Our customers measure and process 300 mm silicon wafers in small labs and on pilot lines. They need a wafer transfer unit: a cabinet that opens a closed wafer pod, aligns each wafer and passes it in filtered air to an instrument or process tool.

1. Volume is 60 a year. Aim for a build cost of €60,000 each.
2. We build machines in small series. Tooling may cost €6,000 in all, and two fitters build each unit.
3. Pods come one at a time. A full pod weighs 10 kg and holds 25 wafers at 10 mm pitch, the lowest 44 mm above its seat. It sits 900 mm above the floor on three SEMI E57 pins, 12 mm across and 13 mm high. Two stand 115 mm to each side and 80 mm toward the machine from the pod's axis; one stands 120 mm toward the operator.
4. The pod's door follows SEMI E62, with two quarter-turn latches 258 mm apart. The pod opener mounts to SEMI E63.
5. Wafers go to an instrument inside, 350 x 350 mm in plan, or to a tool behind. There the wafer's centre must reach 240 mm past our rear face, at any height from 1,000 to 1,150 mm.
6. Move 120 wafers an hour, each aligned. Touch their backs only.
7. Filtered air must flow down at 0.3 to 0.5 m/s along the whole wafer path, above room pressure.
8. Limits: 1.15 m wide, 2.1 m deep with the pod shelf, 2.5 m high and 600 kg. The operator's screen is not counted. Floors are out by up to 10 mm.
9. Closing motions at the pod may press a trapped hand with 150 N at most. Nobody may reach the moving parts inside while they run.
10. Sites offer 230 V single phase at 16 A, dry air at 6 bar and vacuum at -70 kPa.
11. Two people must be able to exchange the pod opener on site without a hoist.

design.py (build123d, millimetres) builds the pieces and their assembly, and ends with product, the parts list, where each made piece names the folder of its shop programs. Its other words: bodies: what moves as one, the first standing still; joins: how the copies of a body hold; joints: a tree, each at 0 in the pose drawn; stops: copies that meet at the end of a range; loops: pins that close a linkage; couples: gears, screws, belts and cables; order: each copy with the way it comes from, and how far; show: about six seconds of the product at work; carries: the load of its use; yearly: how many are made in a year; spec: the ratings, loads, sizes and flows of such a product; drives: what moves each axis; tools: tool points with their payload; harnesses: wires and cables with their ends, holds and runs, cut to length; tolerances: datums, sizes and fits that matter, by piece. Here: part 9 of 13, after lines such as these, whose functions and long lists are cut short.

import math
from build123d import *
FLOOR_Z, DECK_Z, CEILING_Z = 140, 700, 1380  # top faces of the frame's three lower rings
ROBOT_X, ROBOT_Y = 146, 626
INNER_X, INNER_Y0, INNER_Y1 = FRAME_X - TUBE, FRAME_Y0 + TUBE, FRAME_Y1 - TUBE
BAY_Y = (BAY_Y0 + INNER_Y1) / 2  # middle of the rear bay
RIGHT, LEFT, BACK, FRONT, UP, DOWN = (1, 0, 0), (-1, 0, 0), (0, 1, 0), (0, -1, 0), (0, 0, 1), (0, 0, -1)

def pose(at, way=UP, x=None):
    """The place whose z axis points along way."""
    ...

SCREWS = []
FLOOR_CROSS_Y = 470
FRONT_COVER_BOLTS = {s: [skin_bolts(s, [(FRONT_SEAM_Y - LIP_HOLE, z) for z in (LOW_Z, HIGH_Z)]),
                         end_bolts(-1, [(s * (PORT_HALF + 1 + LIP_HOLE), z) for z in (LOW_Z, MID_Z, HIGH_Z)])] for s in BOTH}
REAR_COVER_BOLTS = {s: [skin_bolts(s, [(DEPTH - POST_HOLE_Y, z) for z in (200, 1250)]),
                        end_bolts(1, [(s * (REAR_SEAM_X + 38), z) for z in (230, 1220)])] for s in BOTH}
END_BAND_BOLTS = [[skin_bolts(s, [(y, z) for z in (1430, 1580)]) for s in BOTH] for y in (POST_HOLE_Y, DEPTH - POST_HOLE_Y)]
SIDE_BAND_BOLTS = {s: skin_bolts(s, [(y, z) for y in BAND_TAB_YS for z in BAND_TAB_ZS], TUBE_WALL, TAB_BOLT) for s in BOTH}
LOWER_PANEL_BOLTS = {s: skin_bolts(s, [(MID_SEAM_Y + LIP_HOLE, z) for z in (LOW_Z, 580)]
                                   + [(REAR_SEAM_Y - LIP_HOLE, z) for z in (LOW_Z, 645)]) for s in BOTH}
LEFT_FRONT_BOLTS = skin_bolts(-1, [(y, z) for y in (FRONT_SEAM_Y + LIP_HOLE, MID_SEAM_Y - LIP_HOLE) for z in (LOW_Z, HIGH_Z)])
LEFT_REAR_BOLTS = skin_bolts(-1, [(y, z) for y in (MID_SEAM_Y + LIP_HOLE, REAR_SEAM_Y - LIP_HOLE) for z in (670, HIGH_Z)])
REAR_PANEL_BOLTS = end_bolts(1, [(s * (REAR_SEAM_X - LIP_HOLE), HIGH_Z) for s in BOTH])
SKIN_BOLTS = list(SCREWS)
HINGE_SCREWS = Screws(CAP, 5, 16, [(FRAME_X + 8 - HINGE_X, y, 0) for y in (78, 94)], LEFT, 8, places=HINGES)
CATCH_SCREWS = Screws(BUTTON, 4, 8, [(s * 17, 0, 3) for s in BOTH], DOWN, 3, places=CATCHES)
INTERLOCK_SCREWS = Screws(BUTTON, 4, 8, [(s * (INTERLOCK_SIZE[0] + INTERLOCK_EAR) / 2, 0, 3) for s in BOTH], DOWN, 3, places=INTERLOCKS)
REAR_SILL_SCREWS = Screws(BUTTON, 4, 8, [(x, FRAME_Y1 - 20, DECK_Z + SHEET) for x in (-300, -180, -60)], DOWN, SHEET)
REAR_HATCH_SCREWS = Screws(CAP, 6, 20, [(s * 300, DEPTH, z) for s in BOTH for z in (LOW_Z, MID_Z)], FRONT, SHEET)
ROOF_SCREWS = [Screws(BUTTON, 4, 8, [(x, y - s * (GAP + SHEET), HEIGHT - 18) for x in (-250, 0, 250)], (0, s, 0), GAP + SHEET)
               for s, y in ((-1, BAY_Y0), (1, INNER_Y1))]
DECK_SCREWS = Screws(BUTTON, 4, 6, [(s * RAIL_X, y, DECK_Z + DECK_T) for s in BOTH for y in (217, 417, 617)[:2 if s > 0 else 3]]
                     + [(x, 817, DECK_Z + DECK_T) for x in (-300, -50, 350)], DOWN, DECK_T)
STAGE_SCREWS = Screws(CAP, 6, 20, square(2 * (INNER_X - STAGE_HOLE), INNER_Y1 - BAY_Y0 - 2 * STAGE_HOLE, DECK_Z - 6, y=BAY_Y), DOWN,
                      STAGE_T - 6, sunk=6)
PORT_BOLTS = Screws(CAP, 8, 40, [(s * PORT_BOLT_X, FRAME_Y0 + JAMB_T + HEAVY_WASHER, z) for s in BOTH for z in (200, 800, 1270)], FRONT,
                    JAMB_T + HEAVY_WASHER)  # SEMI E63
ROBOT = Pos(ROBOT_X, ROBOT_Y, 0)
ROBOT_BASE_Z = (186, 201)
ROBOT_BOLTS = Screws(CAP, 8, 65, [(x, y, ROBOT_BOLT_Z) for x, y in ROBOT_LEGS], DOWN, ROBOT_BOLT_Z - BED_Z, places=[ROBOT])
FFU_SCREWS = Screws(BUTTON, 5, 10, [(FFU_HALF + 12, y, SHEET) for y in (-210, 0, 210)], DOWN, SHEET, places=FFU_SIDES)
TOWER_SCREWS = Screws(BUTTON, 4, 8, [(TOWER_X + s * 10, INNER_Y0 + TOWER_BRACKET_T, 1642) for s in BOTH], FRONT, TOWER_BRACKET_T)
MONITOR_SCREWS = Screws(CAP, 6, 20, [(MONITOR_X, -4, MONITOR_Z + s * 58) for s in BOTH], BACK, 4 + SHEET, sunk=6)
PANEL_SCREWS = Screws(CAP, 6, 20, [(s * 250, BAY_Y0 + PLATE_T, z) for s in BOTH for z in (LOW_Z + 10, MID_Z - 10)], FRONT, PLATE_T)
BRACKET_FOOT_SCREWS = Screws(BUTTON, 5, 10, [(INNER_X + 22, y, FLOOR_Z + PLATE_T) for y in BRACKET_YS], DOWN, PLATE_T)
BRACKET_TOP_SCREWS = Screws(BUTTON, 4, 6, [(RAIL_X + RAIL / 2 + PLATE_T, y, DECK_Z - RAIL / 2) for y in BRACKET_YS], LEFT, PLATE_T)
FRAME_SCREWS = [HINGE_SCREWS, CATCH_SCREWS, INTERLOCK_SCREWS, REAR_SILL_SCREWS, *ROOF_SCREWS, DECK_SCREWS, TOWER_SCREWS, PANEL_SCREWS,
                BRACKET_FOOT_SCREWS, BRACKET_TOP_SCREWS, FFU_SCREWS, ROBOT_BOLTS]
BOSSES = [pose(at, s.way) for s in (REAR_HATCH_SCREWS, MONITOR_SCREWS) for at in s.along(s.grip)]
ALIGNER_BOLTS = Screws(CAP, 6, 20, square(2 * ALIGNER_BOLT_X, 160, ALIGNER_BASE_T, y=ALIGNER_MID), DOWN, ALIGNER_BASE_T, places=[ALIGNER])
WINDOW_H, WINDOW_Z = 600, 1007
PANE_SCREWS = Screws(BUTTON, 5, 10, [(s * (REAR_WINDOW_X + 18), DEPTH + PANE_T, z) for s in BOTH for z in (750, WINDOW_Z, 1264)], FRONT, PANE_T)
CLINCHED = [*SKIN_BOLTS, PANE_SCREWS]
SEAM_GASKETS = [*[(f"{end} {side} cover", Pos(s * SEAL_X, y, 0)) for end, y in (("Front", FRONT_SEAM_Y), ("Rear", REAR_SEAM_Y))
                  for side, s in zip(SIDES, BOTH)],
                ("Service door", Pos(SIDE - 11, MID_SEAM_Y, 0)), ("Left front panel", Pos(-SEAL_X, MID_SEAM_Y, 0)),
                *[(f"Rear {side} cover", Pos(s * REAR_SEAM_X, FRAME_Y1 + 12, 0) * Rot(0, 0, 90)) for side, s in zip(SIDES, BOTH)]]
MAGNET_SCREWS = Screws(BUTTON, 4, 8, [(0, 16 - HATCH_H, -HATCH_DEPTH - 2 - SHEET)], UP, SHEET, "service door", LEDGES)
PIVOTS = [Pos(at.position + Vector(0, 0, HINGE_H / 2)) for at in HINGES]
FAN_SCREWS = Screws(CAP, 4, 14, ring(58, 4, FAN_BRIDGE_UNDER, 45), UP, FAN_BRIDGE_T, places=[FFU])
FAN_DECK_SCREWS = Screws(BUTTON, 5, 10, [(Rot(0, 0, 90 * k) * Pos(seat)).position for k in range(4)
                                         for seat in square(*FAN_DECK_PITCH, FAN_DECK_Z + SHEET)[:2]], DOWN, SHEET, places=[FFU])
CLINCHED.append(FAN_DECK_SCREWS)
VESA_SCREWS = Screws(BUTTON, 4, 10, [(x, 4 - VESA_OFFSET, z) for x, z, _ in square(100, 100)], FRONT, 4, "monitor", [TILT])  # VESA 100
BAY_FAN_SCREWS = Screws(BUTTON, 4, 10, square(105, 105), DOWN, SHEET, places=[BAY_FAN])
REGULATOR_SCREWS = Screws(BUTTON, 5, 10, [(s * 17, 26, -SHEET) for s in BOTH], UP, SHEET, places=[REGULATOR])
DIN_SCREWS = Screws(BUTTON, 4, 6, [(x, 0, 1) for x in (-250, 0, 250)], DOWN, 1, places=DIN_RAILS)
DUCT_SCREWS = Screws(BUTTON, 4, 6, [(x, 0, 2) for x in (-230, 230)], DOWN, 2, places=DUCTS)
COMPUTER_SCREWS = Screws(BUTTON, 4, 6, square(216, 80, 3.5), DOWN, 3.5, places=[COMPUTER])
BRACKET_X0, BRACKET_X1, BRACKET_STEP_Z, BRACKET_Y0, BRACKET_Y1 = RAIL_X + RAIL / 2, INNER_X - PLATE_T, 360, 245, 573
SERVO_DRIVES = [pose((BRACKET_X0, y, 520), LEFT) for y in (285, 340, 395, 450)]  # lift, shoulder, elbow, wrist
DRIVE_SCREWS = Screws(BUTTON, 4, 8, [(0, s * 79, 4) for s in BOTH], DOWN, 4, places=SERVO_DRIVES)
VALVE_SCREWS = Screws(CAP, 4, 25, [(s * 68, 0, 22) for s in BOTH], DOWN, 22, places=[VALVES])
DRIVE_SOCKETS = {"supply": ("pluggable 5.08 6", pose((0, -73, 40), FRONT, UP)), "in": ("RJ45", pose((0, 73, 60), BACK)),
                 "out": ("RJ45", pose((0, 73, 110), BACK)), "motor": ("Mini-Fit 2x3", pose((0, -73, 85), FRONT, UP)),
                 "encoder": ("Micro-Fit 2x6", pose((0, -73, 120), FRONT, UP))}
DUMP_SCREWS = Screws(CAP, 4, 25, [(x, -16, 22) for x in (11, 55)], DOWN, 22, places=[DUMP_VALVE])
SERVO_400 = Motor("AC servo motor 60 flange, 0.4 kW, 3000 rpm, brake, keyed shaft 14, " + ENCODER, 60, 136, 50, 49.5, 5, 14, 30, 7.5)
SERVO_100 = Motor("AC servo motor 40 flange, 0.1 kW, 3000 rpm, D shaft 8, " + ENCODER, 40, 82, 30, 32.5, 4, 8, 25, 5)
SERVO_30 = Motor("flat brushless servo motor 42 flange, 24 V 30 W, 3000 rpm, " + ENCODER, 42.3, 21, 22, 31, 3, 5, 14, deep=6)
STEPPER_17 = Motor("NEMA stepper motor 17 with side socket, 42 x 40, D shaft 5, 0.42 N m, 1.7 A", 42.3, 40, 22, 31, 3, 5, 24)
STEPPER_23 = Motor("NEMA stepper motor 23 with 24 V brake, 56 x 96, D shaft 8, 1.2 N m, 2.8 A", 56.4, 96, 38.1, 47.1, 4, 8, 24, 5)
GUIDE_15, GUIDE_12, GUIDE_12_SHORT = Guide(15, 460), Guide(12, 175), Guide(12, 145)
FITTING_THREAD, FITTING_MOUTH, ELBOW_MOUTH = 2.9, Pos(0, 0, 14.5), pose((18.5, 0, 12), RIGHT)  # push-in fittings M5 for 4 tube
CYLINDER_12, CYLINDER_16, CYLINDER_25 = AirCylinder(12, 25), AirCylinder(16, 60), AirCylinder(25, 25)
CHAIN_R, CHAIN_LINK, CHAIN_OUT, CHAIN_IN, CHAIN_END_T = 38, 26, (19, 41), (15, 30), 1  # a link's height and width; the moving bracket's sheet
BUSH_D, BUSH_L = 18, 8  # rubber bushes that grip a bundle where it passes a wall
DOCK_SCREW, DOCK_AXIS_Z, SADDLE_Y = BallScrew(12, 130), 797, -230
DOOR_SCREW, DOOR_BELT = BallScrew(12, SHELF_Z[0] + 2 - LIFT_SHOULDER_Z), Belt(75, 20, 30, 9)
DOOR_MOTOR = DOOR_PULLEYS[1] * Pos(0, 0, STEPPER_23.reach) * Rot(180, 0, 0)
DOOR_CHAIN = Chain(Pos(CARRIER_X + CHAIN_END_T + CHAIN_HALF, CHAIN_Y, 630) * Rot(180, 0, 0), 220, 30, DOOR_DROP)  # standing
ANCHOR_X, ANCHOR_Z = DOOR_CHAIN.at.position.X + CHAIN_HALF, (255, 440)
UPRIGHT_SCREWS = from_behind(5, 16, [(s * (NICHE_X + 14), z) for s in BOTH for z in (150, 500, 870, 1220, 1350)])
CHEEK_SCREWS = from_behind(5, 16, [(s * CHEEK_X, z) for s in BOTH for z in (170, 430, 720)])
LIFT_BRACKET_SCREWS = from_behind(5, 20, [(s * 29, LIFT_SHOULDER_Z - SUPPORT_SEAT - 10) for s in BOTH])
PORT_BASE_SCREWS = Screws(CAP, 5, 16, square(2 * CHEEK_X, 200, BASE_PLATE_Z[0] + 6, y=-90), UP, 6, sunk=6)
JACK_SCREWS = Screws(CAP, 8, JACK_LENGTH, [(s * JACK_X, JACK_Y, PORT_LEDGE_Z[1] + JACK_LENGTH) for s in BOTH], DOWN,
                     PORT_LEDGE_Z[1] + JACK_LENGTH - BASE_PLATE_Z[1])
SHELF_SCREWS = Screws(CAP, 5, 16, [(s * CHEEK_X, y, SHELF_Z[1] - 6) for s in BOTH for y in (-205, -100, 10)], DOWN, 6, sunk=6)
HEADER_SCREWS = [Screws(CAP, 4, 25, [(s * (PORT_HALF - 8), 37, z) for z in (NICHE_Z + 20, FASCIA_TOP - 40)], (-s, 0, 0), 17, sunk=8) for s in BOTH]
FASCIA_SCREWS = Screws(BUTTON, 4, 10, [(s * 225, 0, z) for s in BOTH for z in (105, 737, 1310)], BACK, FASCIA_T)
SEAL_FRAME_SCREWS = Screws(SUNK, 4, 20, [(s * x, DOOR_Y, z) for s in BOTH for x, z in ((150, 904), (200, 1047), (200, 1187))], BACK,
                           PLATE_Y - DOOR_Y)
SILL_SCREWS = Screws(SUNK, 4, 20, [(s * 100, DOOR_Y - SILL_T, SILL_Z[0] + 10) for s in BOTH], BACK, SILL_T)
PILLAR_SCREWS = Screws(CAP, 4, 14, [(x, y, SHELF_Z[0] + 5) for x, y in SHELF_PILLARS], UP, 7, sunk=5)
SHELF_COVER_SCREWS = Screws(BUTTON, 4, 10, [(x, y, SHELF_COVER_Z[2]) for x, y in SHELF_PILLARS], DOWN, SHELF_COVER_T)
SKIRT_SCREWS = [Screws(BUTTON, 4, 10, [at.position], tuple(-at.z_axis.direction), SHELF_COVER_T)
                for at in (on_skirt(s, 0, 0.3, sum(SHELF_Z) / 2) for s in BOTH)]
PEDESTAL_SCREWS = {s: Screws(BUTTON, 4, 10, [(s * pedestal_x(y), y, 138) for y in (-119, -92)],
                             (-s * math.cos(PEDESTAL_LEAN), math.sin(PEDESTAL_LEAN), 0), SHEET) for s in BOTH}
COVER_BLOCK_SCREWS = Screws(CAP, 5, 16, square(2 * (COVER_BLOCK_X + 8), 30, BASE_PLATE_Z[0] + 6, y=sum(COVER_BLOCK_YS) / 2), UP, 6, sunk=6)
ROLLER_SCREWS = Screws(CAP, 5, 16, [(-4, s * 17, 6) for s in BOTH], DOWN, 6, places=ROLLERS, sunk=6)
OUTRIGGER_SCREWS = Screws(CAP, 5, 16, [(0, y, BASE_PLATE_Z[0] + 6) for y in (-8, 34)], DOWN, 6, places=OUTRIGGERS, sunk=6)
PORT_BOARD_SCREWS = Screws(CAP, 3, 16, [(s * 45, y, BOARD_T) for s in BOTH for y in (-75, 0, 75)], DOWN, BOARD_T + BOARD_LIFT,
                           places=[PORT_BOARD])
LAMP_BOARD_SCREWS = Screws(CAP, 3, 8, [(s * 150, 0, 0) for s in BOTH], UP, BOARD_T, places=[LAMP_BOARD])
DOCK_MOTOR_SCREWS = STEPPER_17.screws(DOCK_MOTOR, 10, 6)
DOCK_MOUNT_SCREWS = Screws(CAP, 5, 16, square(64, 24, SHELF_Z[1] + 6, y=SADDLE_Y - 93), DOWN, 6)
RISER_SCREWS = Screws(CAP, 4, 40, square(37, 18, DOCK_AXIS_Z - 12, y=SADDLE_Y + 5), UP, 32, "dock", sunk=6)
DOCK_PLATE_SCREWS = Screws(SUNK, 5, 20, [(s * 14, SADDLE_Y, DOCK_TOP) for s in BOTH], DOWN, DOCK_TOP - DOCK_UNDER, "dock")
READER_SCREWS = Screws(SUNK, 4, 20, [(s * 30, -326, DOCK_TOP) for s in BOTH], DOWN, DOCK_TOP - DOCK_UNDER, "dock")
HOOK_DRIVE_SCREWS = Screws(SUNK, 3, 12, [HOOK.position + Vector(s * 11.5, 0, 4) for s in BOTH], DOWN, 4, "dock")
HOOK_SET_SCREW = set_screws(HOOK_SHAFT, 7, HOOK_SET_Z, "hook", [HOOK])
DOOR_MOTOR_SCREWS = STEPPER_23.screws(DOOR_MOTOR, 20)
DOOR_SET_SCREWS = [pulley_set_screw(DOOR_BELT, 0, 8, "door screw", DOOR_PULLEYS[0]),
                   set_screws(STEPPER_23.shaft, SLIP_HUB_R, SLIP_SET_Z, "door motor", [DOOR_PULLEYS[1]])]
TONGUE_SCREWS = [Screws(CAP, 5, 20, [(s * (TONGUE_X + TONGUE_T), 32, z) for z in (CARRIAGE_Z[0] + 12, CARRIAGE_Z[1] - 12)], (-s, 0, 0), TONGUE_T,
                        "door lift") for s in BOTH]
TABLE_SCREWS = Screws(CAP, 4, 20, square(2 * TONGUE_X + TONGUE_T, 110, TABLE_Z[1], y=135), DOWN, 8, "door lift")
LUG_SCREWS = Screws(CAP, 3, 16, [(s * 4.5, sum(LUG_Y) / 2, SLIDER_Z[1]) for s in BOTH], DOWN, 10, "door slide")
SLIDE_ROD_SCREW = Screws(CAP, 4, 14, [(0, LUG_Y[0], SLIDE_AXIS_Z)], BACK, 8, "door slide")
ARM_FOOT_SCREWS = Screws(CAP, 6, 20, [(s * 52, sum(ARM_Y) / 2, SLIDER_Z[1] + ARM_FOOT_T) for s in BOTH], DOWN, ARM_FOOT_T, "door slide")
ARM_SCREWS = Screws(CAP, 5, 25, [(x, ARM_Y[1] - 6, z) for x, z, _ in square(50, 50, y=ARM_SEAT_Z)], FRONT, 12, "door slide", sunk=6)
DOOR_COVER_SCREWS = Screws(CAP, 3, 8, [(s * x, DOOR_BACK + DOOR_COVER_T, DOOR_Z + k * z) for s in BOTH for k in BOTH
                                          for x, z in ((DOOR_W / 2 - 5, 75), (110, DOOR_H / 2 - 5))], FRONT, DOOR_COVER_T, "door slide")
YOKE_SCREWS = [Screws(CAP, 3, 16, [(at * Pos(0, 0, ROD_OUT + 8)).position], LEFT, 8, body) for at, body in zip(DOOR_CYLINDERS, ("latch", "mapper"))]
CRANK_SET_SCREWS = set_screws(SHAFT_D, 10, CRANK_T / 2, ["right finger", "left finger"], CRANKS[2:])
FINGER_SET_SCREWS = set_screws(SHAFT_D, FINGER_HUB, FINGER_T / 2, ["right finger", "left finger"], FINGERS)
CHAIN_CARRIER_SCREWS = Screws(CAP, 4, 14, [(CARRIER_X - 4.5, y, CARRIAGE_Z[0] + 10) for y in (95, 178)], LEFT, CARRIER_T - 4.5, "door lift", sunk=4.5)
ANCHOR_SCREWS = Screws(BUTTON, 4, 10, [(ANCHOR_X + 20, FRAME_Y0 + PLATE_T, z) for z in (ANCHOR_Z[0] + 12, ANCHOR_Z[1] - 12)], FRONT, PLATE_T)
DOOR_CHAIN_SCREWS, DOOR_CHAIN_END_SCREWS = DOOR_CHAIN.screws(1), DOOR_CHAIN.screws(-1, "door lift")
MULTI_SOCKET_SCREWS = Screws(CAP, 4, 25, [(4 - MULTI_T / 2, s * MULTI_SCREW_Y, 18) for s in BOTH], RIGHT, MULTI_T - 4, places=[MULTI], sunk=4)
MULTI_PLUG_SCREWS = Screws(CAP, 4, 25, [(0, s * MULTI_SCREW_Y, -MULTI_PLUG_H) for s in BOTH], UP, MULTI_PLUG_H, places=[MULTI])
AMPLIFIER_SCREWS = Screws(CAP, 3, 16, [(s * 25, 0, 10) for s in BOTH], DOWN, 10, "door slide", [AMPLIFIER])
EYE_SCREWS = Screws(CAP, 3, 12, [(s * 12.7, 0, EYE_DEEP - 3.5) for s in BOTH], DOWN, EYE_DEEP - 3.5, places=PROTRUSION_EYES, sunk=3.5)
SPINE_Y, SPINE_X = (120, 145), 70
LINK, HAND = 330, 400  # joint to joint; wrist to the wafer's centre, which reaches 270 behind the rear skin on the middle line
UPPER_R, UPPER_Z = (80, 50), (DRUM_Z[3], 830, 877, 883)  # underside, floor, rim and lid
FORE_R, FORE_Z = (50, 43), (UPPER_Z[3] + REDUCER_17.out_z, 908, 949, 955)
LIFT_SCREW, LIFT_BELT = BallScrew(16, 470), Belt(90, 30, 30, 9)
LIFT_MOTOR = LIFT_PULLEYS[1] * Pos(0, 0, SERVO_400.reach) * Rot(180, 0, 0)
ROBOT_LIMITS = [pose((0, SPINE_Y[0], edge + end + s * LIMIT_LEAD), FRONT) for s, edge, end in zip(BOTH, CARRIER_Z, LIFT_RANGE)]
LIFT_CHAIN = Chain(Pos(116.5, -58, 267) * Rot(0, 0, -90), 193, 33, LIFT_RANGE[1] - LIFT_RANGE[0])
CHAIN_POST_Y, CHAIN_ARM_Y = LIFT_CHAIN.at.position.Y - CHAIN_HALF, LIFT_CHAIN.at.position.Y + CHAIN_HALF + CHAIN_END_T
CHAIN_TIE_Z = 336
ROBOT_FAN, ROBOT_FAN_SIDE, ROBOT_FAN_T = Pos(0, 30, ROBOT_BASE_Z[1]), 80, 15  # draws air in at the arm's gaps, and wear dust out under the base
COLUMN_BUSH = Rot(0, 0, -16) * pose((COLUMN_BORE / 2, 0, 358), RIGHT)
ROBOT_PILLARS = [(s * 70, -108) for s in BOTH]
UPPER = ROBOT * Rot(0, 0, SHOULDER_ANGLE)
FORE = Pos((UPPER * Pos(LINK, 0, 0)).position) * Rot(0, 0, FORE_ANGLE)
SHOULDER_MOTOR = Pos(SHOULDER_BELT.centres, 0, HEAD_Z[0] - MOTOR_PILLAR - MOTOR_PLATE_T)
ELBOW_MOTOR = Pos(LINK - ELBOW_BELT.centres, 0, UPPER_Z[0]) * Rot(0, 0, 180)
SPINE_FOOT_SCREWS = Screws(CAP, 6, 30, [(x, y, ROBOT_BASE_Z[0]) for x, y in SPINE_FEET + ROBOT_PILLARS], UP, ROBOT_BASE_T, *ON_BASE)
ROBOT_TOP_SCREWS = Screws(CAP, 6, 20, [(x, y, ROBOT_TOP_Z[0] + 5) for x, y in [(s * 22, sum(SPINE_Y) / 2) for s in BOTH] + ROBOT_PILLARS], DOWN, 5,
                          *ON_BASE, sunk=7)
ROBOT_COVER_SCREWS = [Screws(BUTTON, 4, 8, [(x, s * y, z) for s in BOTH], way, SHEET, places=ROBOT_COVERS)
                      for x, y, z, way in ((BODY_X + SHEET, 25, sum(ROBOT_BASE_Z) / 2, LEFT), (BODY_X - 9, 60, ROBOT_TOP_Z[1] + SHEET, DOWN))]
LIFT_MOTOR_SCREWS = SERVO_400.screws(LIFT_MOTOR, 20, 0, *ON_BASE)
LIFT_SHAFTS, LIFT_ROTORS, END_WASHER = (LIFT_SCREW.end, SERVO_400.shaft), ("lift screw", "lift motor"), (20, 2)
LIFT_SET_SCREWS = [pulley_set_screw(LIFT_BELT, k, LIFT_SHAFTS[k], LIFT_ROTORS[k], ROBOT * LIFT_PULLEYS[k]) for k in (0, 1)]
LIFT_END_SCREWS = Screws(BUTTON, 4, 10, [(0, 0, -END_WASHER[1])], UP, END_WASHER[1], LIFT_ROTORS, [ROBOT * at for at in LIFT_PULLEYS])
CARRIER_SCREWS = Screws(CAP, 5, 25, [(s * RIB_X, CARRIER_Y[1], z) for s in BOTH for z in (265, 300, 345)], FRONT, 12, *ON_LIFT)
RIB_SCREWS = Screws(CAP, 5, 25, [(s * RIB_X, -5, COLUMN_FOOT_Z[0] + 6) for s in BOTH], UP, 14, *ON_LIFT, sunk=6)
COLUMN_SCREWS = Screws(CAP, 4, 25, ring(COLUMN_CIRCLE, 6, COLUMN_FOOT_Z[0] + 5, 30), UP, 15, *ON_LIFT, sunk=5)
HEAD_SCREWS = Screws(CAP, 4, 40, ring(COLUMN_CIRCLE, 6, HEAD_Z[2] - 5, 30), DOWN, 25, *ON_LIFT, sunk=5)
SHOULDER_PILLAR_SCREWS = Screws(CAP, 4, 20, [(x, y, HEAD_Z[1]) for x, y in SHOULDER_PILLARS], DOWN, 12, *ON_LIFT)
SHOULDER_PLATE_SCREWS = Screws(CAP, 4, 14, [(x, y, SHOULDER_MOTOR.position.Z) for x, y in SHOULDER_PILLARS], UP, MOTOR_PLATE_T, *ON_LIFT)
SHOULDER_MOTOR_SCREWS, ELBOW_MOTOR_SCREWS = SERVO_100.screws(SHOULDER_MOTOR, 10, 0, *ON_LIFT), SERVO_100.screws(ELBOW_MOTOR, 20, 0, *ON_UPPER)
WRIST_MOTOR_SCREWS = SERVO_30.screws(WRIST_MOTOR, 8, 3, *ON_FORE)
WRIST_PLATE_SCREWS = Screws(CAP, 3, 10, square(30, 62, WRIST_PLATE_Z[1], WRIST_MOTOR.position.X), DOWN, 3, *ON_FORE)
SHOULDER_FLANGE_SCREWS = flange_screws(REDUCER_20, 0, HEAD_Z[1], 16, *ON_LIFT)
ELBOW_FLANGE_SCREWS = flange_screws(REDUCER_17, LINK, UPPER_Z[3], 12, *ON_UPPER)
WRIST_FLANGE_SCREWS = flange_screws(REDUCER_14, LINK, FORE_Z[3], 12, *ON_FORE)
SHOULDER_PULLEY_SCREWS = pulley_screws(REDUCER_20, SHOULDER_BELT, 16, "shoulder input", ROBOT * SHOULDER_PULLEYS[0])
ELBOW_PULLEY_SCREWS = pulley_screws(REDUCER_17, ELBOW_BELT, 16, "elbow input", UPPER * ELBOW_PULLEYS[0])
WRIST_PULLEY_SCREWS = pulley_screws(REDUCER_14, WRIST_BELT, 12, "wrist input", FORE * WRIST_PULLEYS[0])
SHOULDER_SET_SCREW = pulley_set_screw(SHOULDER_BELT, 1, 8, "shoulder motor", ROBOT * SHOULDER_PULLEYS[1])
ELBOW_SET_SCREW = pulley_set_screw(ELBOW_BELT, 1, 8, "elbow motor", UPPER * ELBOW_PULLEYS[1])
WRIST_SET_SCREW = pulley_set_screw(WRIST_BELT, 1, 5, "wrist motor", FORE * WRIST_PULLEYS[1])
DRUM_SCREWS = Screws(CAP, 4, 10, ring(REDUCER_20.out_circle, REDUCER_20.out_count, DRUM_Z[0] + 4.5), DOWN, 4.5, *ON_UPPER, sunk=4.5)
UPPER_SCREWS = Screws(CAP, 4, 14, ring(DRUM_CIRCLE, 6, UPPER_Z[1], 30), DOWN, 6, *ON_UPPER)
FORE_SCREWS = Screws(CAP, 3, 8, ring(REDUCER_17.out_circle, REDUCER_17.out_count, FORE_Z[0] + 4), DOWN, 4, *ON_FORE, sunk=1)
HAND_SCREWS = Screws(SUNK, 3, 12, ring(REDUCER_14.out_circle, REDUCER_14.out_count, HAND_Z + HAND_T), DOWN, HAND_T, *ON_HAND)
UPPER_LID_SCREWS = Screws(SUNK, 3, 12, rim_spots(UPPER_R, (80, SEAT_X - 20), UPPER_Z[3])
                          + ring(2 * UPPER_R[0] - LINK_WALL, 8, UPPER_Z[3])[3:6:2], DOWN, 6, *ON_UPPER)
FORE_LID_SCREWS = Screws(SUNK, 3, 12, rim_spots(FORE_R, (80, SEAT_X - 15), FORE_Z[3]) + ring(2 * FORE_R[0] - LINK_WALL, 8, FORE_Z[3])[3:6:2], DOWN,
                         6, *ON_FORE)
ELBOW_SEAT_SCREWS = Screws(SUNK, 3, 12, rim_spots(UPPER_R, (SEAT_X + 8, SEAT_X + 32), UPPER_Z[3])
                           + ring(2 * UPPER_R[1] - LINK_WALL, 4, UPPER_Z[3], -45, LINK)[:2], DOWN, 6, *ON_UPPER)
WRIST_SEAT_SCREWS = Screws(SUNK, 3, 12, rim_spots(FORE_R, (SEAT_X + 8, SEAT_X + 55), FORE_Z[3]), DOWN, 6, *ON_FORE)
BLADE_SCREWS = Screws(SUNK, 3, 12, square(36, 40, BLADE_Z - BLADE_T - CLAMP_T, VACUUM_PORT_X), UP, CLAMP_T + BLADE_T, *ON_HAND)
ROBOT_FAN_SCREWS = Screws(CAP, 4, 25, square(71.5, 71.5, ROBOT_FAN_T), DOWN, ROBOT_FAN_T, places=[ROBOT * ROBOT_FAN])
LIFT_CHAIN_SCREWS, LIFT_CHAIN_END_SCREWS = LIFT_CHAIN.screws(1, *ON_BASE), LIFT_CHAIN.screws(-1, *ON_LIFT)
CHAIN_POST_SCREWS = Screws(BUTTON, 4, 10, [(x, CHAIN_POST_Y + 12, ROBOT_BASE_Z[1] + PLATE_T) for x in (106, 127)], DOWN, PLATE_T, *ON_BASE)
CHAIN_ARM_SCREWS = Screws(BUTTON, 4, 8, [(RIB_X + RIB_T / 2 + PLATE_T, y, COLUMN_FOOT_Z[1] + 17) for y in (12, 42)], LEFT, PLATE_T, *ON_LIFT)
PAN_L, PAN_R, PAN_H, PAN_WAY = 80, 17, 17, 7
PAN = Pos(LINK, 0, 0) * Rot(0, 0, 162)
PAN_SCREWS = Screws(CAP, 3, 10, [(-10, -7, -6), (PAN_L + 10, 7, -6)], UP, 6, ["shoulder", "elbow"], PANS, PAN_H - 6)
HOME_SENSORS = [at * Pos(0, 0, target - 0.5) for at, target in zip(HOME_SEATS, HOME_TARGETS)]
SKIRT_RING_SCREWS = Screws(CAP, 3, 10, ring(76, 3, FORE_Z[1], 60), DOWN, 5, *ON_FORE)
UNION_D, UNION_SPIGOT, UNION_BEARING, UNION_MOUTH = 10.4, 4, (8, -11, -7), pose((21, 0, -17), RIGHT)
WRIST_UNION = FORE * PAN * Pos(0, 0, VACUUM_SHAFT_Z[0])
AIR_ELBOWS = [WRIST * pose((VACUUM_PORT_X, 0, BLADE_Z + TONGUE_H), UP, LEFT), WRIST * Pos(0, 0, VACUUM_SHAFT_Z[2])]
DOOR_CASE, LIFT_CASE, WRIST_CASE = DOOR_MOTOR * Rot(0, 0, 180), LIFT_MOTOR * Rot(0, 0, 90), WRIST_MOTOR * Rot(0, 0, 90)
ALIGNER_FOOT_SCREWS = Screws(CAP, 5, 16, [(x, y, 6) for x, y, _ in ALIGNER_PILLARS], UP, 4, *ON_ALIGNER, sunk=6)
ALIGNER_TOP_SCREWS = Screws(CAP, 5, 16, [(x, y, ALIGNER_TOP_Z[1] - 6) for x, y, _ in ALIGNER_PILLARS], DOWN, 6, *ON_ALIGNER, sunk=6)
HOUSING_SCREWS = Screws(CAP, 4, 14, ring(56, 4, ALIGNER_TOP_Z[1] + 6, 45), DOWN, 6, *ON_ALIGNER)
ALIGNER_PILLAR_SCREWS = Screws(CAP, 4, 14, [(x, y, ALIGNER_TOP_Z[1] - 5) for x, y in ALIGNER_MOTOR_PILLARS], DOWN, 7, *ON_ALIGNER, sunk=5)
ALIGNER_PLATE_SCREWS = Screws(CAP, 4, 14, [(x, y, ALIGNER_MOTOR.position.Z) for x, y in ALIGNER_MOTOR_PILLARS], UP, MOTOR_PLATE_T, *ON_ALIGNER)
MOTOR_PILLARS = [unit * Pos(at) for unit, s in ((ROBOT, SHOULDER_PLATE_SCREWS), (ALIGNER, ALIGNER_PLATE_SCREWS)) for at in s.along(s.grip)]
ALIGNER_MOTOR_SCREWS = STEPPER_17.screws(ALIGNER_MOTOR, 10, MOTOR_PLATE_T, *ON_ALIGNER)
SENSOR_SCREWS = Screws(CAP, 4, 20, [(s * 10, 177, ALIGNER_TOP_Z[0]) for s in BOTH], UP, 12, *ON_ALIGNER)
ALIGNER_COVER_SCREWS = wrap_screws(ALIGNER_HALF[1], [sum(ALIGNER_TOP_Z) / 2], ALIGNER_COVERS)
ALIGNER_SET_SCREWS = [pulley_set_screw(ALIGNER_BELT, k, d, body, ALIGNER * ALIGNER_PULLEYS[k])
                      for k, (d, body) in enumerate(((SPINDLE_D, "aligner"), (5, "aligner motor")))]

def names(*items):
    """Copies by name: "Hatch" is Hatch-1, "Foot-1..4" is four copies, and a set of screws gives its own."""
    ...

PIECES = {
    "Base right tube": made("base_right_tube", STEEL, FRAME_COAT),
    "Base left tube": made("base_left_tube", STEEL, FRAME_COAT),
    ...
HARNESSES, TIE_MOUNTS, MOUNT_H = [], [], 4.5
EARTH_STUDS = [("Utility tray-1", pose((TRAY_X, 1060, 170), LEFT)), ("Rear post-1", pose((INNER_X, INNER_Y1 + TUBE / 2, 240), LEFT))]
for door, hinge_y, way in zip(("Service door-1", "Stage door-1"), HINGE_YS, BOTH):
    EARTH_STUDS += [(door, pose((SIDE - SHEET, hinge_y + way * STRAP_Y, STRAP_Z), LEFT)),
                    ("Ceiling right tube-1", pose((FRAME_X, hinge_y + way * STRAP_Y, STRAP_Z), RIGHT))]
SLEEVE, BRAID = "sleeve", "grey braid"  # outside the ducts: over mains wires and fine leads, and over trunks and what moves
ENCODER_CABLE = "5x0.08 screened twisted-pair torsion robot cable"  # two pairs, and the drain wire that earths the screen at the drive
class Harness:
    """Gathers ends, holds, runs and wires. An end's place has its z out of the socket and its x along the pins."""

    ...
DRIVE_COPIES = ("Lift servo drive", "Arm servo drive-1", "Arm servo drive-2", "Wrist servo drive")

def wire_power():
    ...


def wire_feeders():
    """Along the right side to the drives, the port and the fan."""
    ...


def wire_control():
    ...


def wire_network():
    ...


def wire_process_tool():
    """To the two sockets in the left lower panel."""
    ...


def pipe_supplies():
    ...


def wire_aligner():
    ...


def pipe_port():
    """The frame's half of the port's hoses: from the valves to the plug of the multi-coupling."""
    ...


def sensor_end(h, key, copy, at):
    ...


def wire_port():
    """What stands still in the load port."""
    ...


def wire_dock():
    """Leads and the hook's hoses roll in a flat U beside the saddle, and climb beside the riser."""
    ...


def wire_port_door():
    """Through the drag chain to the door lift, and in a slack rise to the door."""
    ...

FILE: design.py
def wire_robot():
    """From the drives by the drag chain into the column, and along the axis of each joint."""
    def local(at, *points):
        return [(at * Pos(point)).position for point in points]

    def motor(name, copy, at, m, fork, exit, encoder_length, *points):
        for key, socket, by in zip(("motor", "encoder"), m.sockets, ("Micro-Fit 2x3" if name == "Lift" else "Micro-Fit 2x2", "JST PA 5")):
            way = (at * Pos(exit)).position - at.position
            plug = h.end(f"{name} {key}", copy, by, at * socket, exit=list(way), row=list(way.cross((at * socket).z_axis.direction)))
            onward = [*points, (at * socket * Pos(0, 0, 6)).position + way * 22, plug]
            if key == "motor":
                h.run(fork, *onward)
            else:
                h.free(fork, encoder_length, *onward)

    h, base, (x, y, _), (px, py) = Harness("Robot"), ROBOT_BASE_Z[1], LIFT_CHAIN.at.position, ROBOT_PILLARS[0]
    start = h.lace("Drive bracket", (INNER_X, 530, 197), RIGHT, BACK, 4)
    valve, bed = h.valve("blade", 0, 130, start), h.tie("Cross tube-1", (ROBOT_X + 100, FLOOR_CROSS_Y, 120), FRONT, RIGHT, 4)
    last = ["exit", 355, (ROBOT_X, 470, base + 10), (300, 470, 290), (305, 535, 340), (305, 530, 372)]
    for k, name in ((3, "Wrist"), (2, "Elbow"), (1, "Shoulder"), (0, "Lift")):
        drive_y = SERVO_DRIVES[k].position.Y
        fork = (h.lace("Drive bracket", (BRACKET_X0, drive_y + 48, 381), LEFT, BACK, 8) if k % 3 == 0
                else h.hold(f"fork {k}", (306, drive_y + 48, 376), BACK))
        h.free(*last, fork, cover=BRAID)
        power, encoder = (h.plug(f"{name} drive {key}", DRIVE_COPIES[k], SERVO_DRIVES[k], DRIVE_SOCKETS[key], keyed="colour")
                          for key in ("motor", "encoder"))
        h.run(fork, (306, drive_y + 20, 376), (h.ends[power]["at"][0], drive_y, 376), power, cover="twisted")
        h.free(fork, 185, (300, drive_y + 20, 376), (h.ends[encoder]["at"][0], drive_y, 380), encoder)
        last = [fork, 56]
    h.after("@lift chain")
    h.lace("Robot base", (0, -105, base), UP, BACK, 10, "exit", ROBOT)
    pillar = [h.hold(f"pillar {z}", *local(ROBOT, (px, py + 14.5, z)), UP, tie="Robot pillar-1") for z in (260, 410)]
    fixed = h.tie("Chain post", (x, CHAIN_POST_Y, 477), BACK, UP, 8, at=ROBOT)
    moving = h.tie("Chain arm", (x, CHAIN_ARM_Y, CHAIN_TIE_Z), FRONT, UP, 8, at=ROBOT)
    bush = h.hold("bush", *local(ROBOT * COLUMN_BUSH, (0, 0, BUSH_L / 2)), COLUMN_BUSH.z_axis.direction, by="Cable bush-2")
    h.free(start, 350, (368, 600, 190), (340, 590, 170), (335, 470, 155), (290, 460, 125), bed,
           220, (ROBOT_X + 30, 460, 130), (ROBOT_X, 455, 185), (ROBOT_X, 485, base + 8), "exit")
    h.free("exit", 57, *local(ROBOT, (6, -82, base + 10)), h.lace("Robot base", (35, -78, base), UP, RIGHT, 8, at=ROBOT),
           80, *local(ROBOT, (65, -88, base + 20)), pillar[0], 155, pillar[1], 180, *local(ROBOT, (px, py + 15, 500), (93, -95, 520)), fixed,
           cover=BRAID)
    h.free(fixed, 398, moving, chain=True, cover=BRAID)
    h.free(moving, 62, *local(ROBOT, (x - 5, y + CHAIN_R - 5, 355)), bush, cover=BRAID)
    lift = h.lace("Robot base", (-45, -88, base), UP, RIGHT, 5, at=ROBOT)
    h.free("exit", 70, *local(ROBOT, (-5, -78, base + 9)), lift)
    motor("Lift", "Lift motor", ROBOT * LIFT_CASE, SERVO_400, lift, UP, 107, *local(ROBOT, (-95, -93, base + 8), (-95, -102, 235)))
    spine = h.tie("Robot spine", (40, SPINE_Y[1], base + 14), BACK, RIGHT, 3, at=ROBOT)
    h.run("exit", *local(ROBOT, (0, -75, base + 8), (80, -20, base + 5)), h.lace("Robot base", (80, 30, base), UP, BACK, 4, "side", ROBOT),
          *local(ROBOT, (80, 152, base + 6)), spine, cover=BRAID)
    h.run("side", *local(ROBOT, (80, 55, base + 7)),
          h.end("fan", "Robot fan", "lead", ROBOT * ROBOT_FAN * pose((ROBOT_FAN_SIDE / 2, 25, 7), RIGHT)))
    h.wires("Shoulder drive encoder", "fan", "AWG26 PTFE", 0.1, "+24V", "GND", "FAN_RUNS")
    for k, at in enumerate(ROBOT_LIMITS, 3):
        sx, _, sz = at.position
        climb = [h.tie("Robot spine", (15, SPINE_Y[1], 440), BACK, UP, 2, at=ROBOT)] if k == 4 else []
        h.run(spine, *local(ROBOT, (15, 152, base + 14)), *climb, *local(ROBOT, (sx, 152, sz)),
              sensor_end(h, f"limit {k}", f"Home sensor-{k}", HOME_SENSORS[k - 1]))
        h.wires("Lift drive encoder", f"limit {k}", "AWG26 PTFE", 0.01, "+24V", "GND", f"LIMIT_{k}")
    h.after("Shoulder belt")
    shoulder = h.tie("Arm motor-1", (0, 0, -SERVO_100.length), DOWN, BACK, 4, at=ROBOT * SHOULDER_MOTOR)
    h.free(bush, 258, *local(ROBOT, (45, -13, 358), (44, 25, 400), (44, 25, 566)), shoulder, cover=BRAID)
    motor("Shoulder", "Arm motor-1", ROBOT * SHOULDER_MOTOR, SERVO_100, shoulder, LEFT, 120, *local(ROBOT, (44, -22, 566), (12, -32, 566)))
    h.after("@elbow seat")
    drum = h.tie("Arm motor-2", (ELBOW_MOTOR.position.X - SERVO_100.side / 2, 0, 785), LEFT, UP, 7, at=UPPER)
    upper = h.tie("Upper arm", (PAN_L + 40, 0, UPPER_Z[1]), UP, RIGHT, 7, at=UPPER * PAN)
    h.free(bush, 500, *local(ROBOT, (10, -5, 370), (-15, 0, 480), (0, 0, 640), (0, 0, 740)), drum, cover=BRAID)
    h.free(drum, 325, *local(UPPER, (-15, 5, 825), (-10, 30, 850), (80, 48, 840)), upper, cover=BRAID)
    motor("Elbow", "Arm motor-2", UPPER * ELBOW_MOTOR, SERVO_100, drum, RIGHT, 100, *local(UPPER, (4, 0, 808), (-5, 30, 808)))
    h.after("Wrist motor plate")
    fore = h.tie("Forearm", (80, 8, FORE_Z[1]), UP, RIGHT, 6, at=FORE)
    h.free(upper, 308, *local(UPPER * PAN, (70, 0, 826), (35, 0, 814), (5, 0, 818), (0, 0, 840), (0, 0, 905)),
           *local(FORE, (15, 0, 930), (45, 4, 922)), fore, cover=BRAID)
    h.free(fore, 116, *local(FORE, (110, 8, 917), (150, 0, 942)),
           h.end("Wrist motor", "Wrist motor", "JST PH 8", FORE * WRIST_CASE * SERVO_30.sockets[0], fitted_in_place=True))
    tip = h.tie("Forearm", (LINK - 135, 15.5, FORE_Z[1]), UP, RIGHT, 4, at=FORE)
    h.after("Vacuum shaft nut")
    h.free(fore, 118, tip, 125, *local(FORE * PAN, (70, 0, 905), (45, 0, 897)), h.end("union", "Wrist union", "fitting", WRIST_UNION * UNION_MOUTH))
    h.hose(valve, "union")
    for name, size, amps, *more in (("Lift", "AWG20", 2.8, "PE"), ("Shoulder", "AWG22", 1, "PE"), ("Elbow", "AWG22", 1, "PE"),
                                    ("Wrist", "AWG24", 1.8)):
        h.wires(f"{name} drive motor", f"{name} motor", f"{size} PTFE 600 V", amps, *[f"{name.upper()}_{phase}" for phase in "UVW"], *more)
        h.cable(f"{name} drive encoder", f"{name} {'encoder' if more else 'motor'}", ENCODER_CABLE, 0.1, "+5V", "GND",
                f"{name.upper()}_DATA_A", f"{name.upper()}_DATA_B", "SCREEN", d=2.8)
    h.wires("Lift drive motor", "Lift motor", "AWG22 PTFE", 0.3, "LIFT_BRAKE", "GND")
    h = Harness("Hand tube", "Air elbow-2")
    blade, shaft = (h.end(f"elbow {k}", f"Air elbow-{k}", "fitting", at * ELBOW_MOUTH) for k, at in enumerate(AIR_ELBOWS, 1))
    h.free(shaft, 166, blade)
    h.hose(*h.ends)


def bond_doors():
    """Each strap lies in a flat U toward the hinge, which opens to a quarter turn."""
    for k, door, way in ((3, "Service door", FRONT), (5, "Stage door", BACK)):
        h, frame = Harness(f"{door} strap"), EARTH_STUDS[k][1].position
        h.free(h.stud(k + 1, way), 185, *[frame + Vector(way) * ahead + (x, 0, 0) for x, ahead in ((6, 55), (29, 80), (52, 55))], h.stud(k, way))
        h.wires(f"stud {k + 1}", f"stud {k}", "2.5 mm2 flex", 0, "PE")


for lay in (wire_power, wire_feeders, bond_doors, wire_control, wire_network, wire_process_tool, pipe_supplies, wire_aligner, pipe_port,
            wire_port, wire_dock, wire_port_door, wire_robot):
    lay()


# ======================================================================================================================
# Bodies, joins and order of assembly
# ======================================================================================================================
def put(way, travel, *items):
    return {"put": names(*items), "from": list(way), "travel": travel}


def first(*items):
    return {"put": names(*items)}


def led(path, *items):
    return {"put": names(*items), "path": [list(move) for move in path]}


def screwed(*sets):
    """A step for each direction of each set."""
    steps = []
    for s in sets:
        ways = {}
        for name, at in zip(s.names, s.places):
            ways.setdefault(tuple(round(v, 6) for v in at.z_axis.direction), []).append(name)
        steps += [put(way, s.length + s.sunk + 1, *copies) for way, copies in ways.items()]
    return steps


def from_inside(*sets):
    """The skins' bolts come in by the open side, or the open top, and across the empty frame."""
    steps = []
    for s in sets:
        for name, at in zip(s.names, s.places):
            drawn = s.length + 2
            x, y, z = (at * Pos(0, 0, drawn)).position
            clear = min(max(y, 340), 1150) if abs(s.way[1]) else y  # past the heads of those that are in
            across = [at.z_axis.direction * (drawn + abs(clear - y)), (-150 - x, 0, 0), (0, min(max(clear, 300), 1150) - clear, 0)]
            out = [(0, 0, 400)] if z > CEILING_Z else [(0, 0, WINDOW_Z - z), (800, 0, 0)]
            steps.append(led([move for move in across + out if any(move)], name))
    return steps


def mounts(*hosts, onward=()):
    """Sticks the tie mounts on these pieces."""
    return [led([at.z_axis.direction * 8, *onward], f"Tie mount-{k}") for k, (host, at) in enumerate(TIE_MOUNTS, 1) if host in names(*hosts)]


def looped(copy):
    return {"put": names(copy), "in_place": "wound"}


def group(name, *steps):
    return {"group": name, "steps": list(steps)}


def joined(how, one, *others):
    return [[a, b, how] for a in names(one) for b in names(*others)]


def paired(how, ones, others):
    return [[a, b, how] for a, b in zip(names(ones), names(others))]


BODIES = {
    "frame": ["Base right tube-1"],
    "service door": names("Service door", "Front window ring-1", "Front window sill-1..2", "Window jamb-1", "Drilled jamb", "Front pane-1",
                          "Hatch ledge-1..2", "Hatch magnet-1..2", "Hinge eye-1..2", "Seam gasket-5", "Earth stud-3", "Earth nut-3",
                          "Interlock tongue-1", "Hatch hinge-1..2", "Guide screw-9..10"),
    "stage door": names("Stage door", "Stage window ring-1", "Stage window sill-1..2", "Window jamb-4", "Window jamb-5", "Stage pane-1",
                        "Hinge eye-3..4", "Earth stud-5", "Earth nut-5", "Interlock tongue-2"),
    "hatch": names("Hatch", "Interlock tongue-3", "Hinge eye-5..6", "Band pull-4..5"),
    "impeller": names("Impeller"),
    "swing arm": names("Swing arm"),
    "swivel": names("Arm swivel"),
    "monitor": names("Arm tilt plate", "Monitor", "Monitor screen"),
    "stop button": names("Stop mushroom"),
    "off button": names("Off button"),
    "on button": names("On button"),
    "reset button": names("Reset button"),
    "bay fan": names("Bay fan rotor"),
    "robot fan": names("Robot fan rotor"),
    "isolator": names("Isolator handle"),
    "right castor": names("Castor wheel-1"),
    "left castor": names("Castor wheel-2"),
    "right roller": names("Roller wheel-1"),
    "left roller": names("Roller wheel-2"),
    "right tail roller": names("Tail roller-1"),
    "left tail roller": names("Tail roller-2"),
    "dock": names("Rail block-1..4", "Dock nut", "Dock saddle", "Dock riser", "Dock plate", "Pod pin-1..3", "Seat switch-1..4",
                  "Info pad switch-1..4", "Tag reader", "Hook actuator", "Air fitting-1..2"),
    "dock screw": names("Dock screw", "Port support rings-1", "Stepper motor shaft", "Dock coupling"),
    "door screw": names("Port support rings-2", "Door screw", "Door bearing inner", "Small pulley-1"),
    "hook": names("Hook actuator shaft", "Hook"),
    "door lift": names("Lift block-5..6", "Door nut", "Door carriage", "Tongue-1..2", "Slide table", "Slide rail-1..2", "Slide cylinder",
                       "Chain carrier", "Chain end-1", "Speed controller-5..6"),
    "door motor": names("Door motor shaft", "Door motor pulley"),
    "door slide": names("Rail block-5..8", "Slide piston", "Slider", "Slide lug", "Door arm", "Port door", "Door cover", "Door pin-1..2",
                        "Suction pad-1..2", "Door bush-1..4", "Guide screw-5..8", "Latch cylinder", "Mapper cylinder",
                        "Speed controller-1..4", "Beam amplifier", "Cable bush", "Dowel-5..6"),
    "right key": names("Latch key-1", "Crank-1", "Key pin-1"),
    "left key": names("Latch key-2", "Crank-2", "Key pin-2"),
    "right finger": names("Crank-3", "Mapper shaft-1", "Mapper finger-1", "Beam head-1"),
    "left finger": names("Crank-4", "Mapper shaft-2", "Cranked finger", "Beam head-2"),
    "latch": names("Latch yoke", "Latch piston"),
    "mapper": names("Mapper yoke", "Mapper piston"),
    "lift": names("Lift block-1..4", "Lift nut", "Lift carrier", "Column foot", "Column rib-1..2", "Column", "Column head", "Shoulder motor plate",
                  "Shoulder reducer", "Arm motor-1", "Shoulder belt", "Motor pillar-1..2", "Chain arm", "Chain end-2", "Cable bush-2",
                  "Stop pin-1"),
    "lift screw": names("Lift screw", "Lift support rings", "Lift bearing inner", "Lift screw pulley", "Lift screw key", "End washer-1"),
    "lift motor": names("Lift motor shaft", "Lift motor pulley", "End washer-2"),
    "shoulder": names("Shoulder output", "Shoulder drum", "Upper arm", "Upper arm lid", "Elbow seat", "Elbow reducer", "Arm motor-2", "Elbow belt",
                      "Shoulder guard tube", "Cable pan-1", "Motor nut M4-5..8", "Stop pin-2"),
    "shoulder input": names("Shoulder input", "Shoulder pulley"),
    "shoulder motor": names("Arm motor shaft", "Small pulley-2"),
    "elbow": names("Forearm lid", "Wrist seat", "Elbow skirt", "Elbow output", "Forearm", "Wrist motor plate", "Wrist reducer", "Wrist motor",
                   "Wrist belt", "Elbow guard tube", "Cable pan-2", "Wrist union"),
    "elbow input": names("Elbow input", "Elbow pulley"),
    "elbow motor": names("Arm motor shaft-2", "Small pulley-3"),
    "wrist": names("Wrist output", "Hand", "Blade", "Blade skin", "Blade clamp", "Wafer", "Air elbow-1..2", "Blade seal", "Vacuum shaft",
                   "Vacuum shaft nut", "Wrist union stem"),
    "wrist input": names("Wrist input", "Wrist pulley"),
    "wrist motor": names("Wrist motor shaft", "Wrist motor pulley"),
    "aligner": names("Spindle bearing inner-1..2", "Spindle spacer", "Spindle", "Chuck", "Spindle pulley", "Rotary union stem"),
    "aligner motor": names("Stepper motor shaft-2", "Aligner motor pulley"),
}

for screw_set in SCREWS:
    for copy, body in zip(screw_set.names, screw_set.bodies):
        BODIES[body].append(copy)
for count, (host, _) in enumerate(TIE_MOUNTS, 1):
    next((copies for copies in BODIES.values() if host in copies), BODIES["frame"]).append(f"Tie mount-{count}")

# The clinch nuts of each skin, by the screws that go into them
NUTS = {name: f"Clinch nut-{k + 1}" for k, name in enumerate(names(*CLINCHED))}
SKINS = {"Front right cover-1": FRONT_COVER_BOLTS[1], "Front left cover-1": FRONT_COVER_BOLTS[-1],
         "Rear right cover-1": REAR_COVER_BOLTS[1], "Rear left cover-1": REAR_COVER_BOLTS[-1],
         "Front band-1": END_BAND_BOLTS[0], "Rear band-1": END_BAND_BOLTS[1], "Side band-1": [SIDE_BAND_BOLTS[1]],
         "Side band-2": [SIDE_BAND_BOLTS[-1]],
         "Utility panel-1": [LOWER_PANEL_BOLTS[1]], "Left lower panel-1": [LOWER_PANEL_BOLTS[-1]], "Left front panel-1": [LEFT_FRONT_BOLTS],
         "Left rear panel-1": [LEFT_REAR_BOLTS], "Rear panel-1": [REAR_PANEL_BOLTS, PANE_SCREWS]}
LEDGE_NUTS = {f"Fan ledge-{k + 1}": [NUTS[name] for name in FAN_DECK_SCREWS.names[2 * k:2 * k + 2]] for k in range(4)}
JAMBS = names("Drilled jamb", "Window jamb-1..7")
# Each glazed panel's ring, sills, jambs and pane
GLAZED = {panel: (f"{bay} window ring-{n}", f"{bay} window sill-{2 * n - 1}..{2 * n}", JAMBS[2 * k:2 * k + 2], f"{bay} pane-{n}")
          for k, (panel, bay, n) in enumerate([("Service door", "Front", 1), ("Left front panel", "Front", 2),
                                               ("Stage door", "Stage", 1), ("Left rear panel", "Stage", 2)])}


def skin(copy, way, *steps, welded=()):
    """A skin gets its nuts and fittings on the bench, and is then bolted on."""
    nuts = [led([Vector(s.way) * 5, (0, math.copysign(40, BAY_Y - at.position.Y), 0), Vector(s.way) * -40], NUTS[name])
            if s in LOWER_PANEL_BOLTS.values() else put(s.way, 5, NUTS[name]) for s in SKINS[copy] for name, at in zip(s.names, s.places)]
    label = copy.lower().replace("-", " ")
    return [group(label, first(copy), *welded, *nuts, *steps), put(way, 300, "@" + label), *from_inside(*[s for s in SKINS[copy] if s in SKIN_BOLTS])]


def window(panel, out):
    frame, sills, jambs, pane = GLAZED[panel]
    return [put(-Vector(out), 120, frame), put(-Vector(out), 120, sills), put(-Vector(out), 120, *jambs), put(out, 30, pane)]


def pinned(k, z, *way_in):
    """A hinge's pin is brought along the door's edge from the height z."""
    return led([(0, 0, 16), (-30, 0, 0), (0, 0, z - PIVOTS[k].position.Z), *way_in], f"Guide screw-{k + 1}")


JOINS = [
    # frame: MIG fillet welds, ground flush on top
    *[j for side in ("Base right tube", "Base left tube")
      for j in joined("weld", side, "Base front tube", "Base rear tube", "Base cross tube", "Cross tube-1")],
    *joined("weld", "Base right tube", "Front post", "Rear post", "Mid post", "Foot plate-1", "Foot plate-3", "Floor plate"),
    *joined("weld", "Base left tube", "Front left post", "Rear left post", "Mid left post", "Foot plate-2", "Foot plate-4", "Floor plate"),
    *joined("weld", "Floor plate", "Base front tube", "Base rear tube", "Base cross tube", "Cross tube-1"),  # stitched
    *joined("weld", "Robot bed", "Base cross tube", "Cross tube-1"),
    *joined("weld", "Stage right tube", "Mid post", "Rear post", "Stage cross tube", "Tube cap-1", "Stage gusset-2..3"),
    *joined("weld", "Stage left tube", "Mid left post", "Rear left post", "Stage cross tube", "Tube cap-2", "Stage gusset-1", "Stage gusset-4"),
    *joined("weld", "Stage rear tube", "Rear post", "Rear left post", "Cover boss-2", "Cover boss-4"),
    *joined("weld", "Base rear tube", "Cover boss-1", "Cover boss-3"),
    *joined("weld", "Ceiling right tube", "Front post", "Rear post", "Cross tube-2", "Ceiling plate"),
    *joined("weld", "Ceiling left tube", "Front left post", "Rear left post", "Cross tube-2", "Ceiling plate"),
    *joined("weld", "Ceiling front tube", "Front post", "Front left post", "Jamb-1..2"),
    *joined("weld", "Ceiling rear tube", "Rear post", "Rear left post"),
    *joined("weld", "Base front tube", "Jamb-1..2", "Port ledge-1..2"),
    *joined("weld", "Jamb stay-1", "Jamb-1", "Front post", "Deck right rail"),
    *joined("weld", "Jamb stay-2", "Jamb-2", "Front left post", "Deck left rail"),
    *joined("weld", "Stage cross tube", "Deck right rail", "Deck left rail"),
    *joined("weld", "Top side tube-1..2", "Top front tube", "Top rear tube", "Top cross tube"),
    *joined("weld", "Top side tube-1", "Front post", "Rear post"),
    *joined("weld", "Top side tube-2", "Front left post", "Rear left post"),
    *joined("weld", "Bulkhead", "Cross tube-2", "Top cross tube"),
    *joined("weld", "Front left post", "Cover boss-5..6"), *joined("weld", "Mid post", "Interlock bracket"),
    *joined("weld", "Top side tube-1", "Lifting boss-1..2", "Band tab-1..2"),
    *joined("weld", "Top side tube-2", "Lifting boss-3..4", "Band tab-3..4"),
    *joined("glue", "Ceiling right tube", "Well seal-1"), *joined("glue", "Ceiling left tube", "Well seal-2"),
    *paired("glue", "Top side tube-1..2", "Top seal-1..2"), *joined("glue", "Top rear tube", "Top seal-3..4"),
    *[[host, f"Earth stud-{k}", "weld"] for k, (host, _) in enumerate(EARTH_STUDS, 1)],
    *[[host, f"Tie mount-{k}", "glue"] for k, (host, _) in enumerate(TIE_MOUNTS, 1)],
    *joined("snap", "Ceiling plate", "Ceiling grommet-1..2"), *joined("snap", "Bulkhead", "Sheet grommet-1", "Pressure pickup"),
    *joined("press", "Stage plate", "Dowel-7..8"), *joined("press", "Port plate", "Dowel-1..4"),
    # skins: TIG stitch welds; the panes lie on acrylic tape
    *[[copy, NUTS[name], "press"] for copy, sets in SKINS.items() for name in names(*sets)],
    *[j for end in ("Front", "Rear") for k, side in enumerate(("right", "left"), 1)
      for j in joined("weld", f"{end} {side} cover", f"{end} cover cap-{k}", f"{end} cover cap-{k + 2}")],
    *joined("weld", "Front band", "Band cap-1"), *joined("weld", "Rear band", "Band cap-2"),
    *[j for panel, (frame, sills, jambs, pane) in GLAZED.items()
      for j in joined("weld", frame, panel, sills, *jambs) + joined("glue", pane, sills, *jambs)],
    *joined("weld", "Service door", "Hatch ledge-1..2", "Hinge eye-1..2", "Interlock tongue-1", "Hatch hinge-1..2"),
    *joined("weld", "Stage door", "Hinge eye-3..4", "Interlock tongue-2"), *joined("weld", "Hatch", "Interlock tongue-3", "Hinge eye-5..6"),
    *joined("weld", "Utility panel", "Utility tray"), *joined("glue", "Roof cover", "Roof gasket"),
    *[[f"{host}-1", f"Seam gasket-{k}", "glue"] for k, (host, _) in enumerate(SEAM_GASKETS, 1)],
    *paired("glue", "Side band-1..2", "Band gasket-1..2"), *paired("glue", "Side band-1..2", "Band plug-1..2"),
    *joined("snap", "Side band-1", "Pressure display", "Band pull-1"), *joined("snap", "Side band-2", "Band pull-2..3"),
    *joined("snap", "Hatch", "Band pull-4..5"),
    *joined("snap", "Utility tray", "Pressure switch-1..2"), *joined("press", "Air link", "Bulkhead elbow-2"),
    *joined("snap", "DIN rail-1", "Breaker-1..2", "Mains filter", "Contactor-1..2", "Safety relay", "Power supply"),
    *joined("snap", "DIN rail-2", "Motion controller", "Stepper driver", "Terminal row", "Fuse row"),
    *paired("snap", "Wiring duct-1..3", "Duct cover-1..3"), *paired("press", "Bulkhead elbow-1..2", "Air tee-1..2"),
    # filter unit: TIG welds
    *joined("weld", "Filter cable wall", "Filter case wall-1", "Filter case wall-3", "Fan bridge", "Filter clamp-1"),
    *joined("weld", "Filter case wall-2", "Filter case wall-1", "Filter case wall-3", "Fan bridge"),
    *paired("weld", "Filter case wall-1..3", "Filter clamp-2..4"), *joined("glue", "Ceiling plate", "Filter gasket"),
    *joined("weld", "Filter cable wall", "Fan ledge-1"), *paired("weld", "Filter case wall-1..3", "Fan ledge-2..4"),
    *[j for ledge, nuts in LEDGE_NUTS.items() for j in joined("press", ledge, *nuts)],
    *joined("weld", "Fan deck", "Inlet cone"), *joined("snap", "Filter cable wall", "Sheet grommet-2"),
    *joined("rests", "Prefilter", "Fan deck"),
    # within bought units
    *joined("glue", "Monitor", "Monitor screen"),
    *joined("snap", "Regulator", "Regulator knob", "Regulator bowl"),
    # load port: the pedestal's three sheets are spot welded
    *joined("weld", "Pedestal front", "Right pedestal cover", "Left pedestal cover"), *joined("snap", "Pedestal front", "Service cap"),
    *joined("snap", "Shelf cover", "Port handle-1..2", "Tag window", "Load key"), *joined("press", "Port door", "Door bush-1..4"),
    *joined("clamp", "Dock coupling", "Dock screw", "Stepper motor shaft"),
    *joined("glue", "Door bearing inner", "Door screw"), *joined("glue", "Lift bearing inner", "Lift screw"),  # retaining compound on a k5 seat
    *joined("press", "Spindle housing", "Spindle bearing-1..2"), *joined("press", "Spindle", "Spindle bearing inner-1..2"),
    *joined("glue", "Mapper finger", "Beam head-1"), *joined("glue", "Cranked finger", "Beam head-2"),
    *paired("press", "Crank-1..2", "Key pin-1..2"), *paired("press", "Latch key-1..2", "Key pin-1..2"),
    *joined("press", "Port door", "Cable bush", "Dowel-5..6"),
    *joined("press", "Column", "Cable bush-2"), *joined("glue", "Shoulder drum", "Shoulder guard tube"),
    *joined("glue", "Forearm", "Elbow guard tube"), *joined("press", "Hand", "Blade seal"),
    *joined("press", "Column head", "Stop pin-1"), *joined("press", "Elbow seat", "Stop pin-2"),
    # the blade's two layers are bonded with a glass frit
    *joined("glue", "Blade", "Blade skin"), *joined("rests", "Wafer", "Blade"),
]
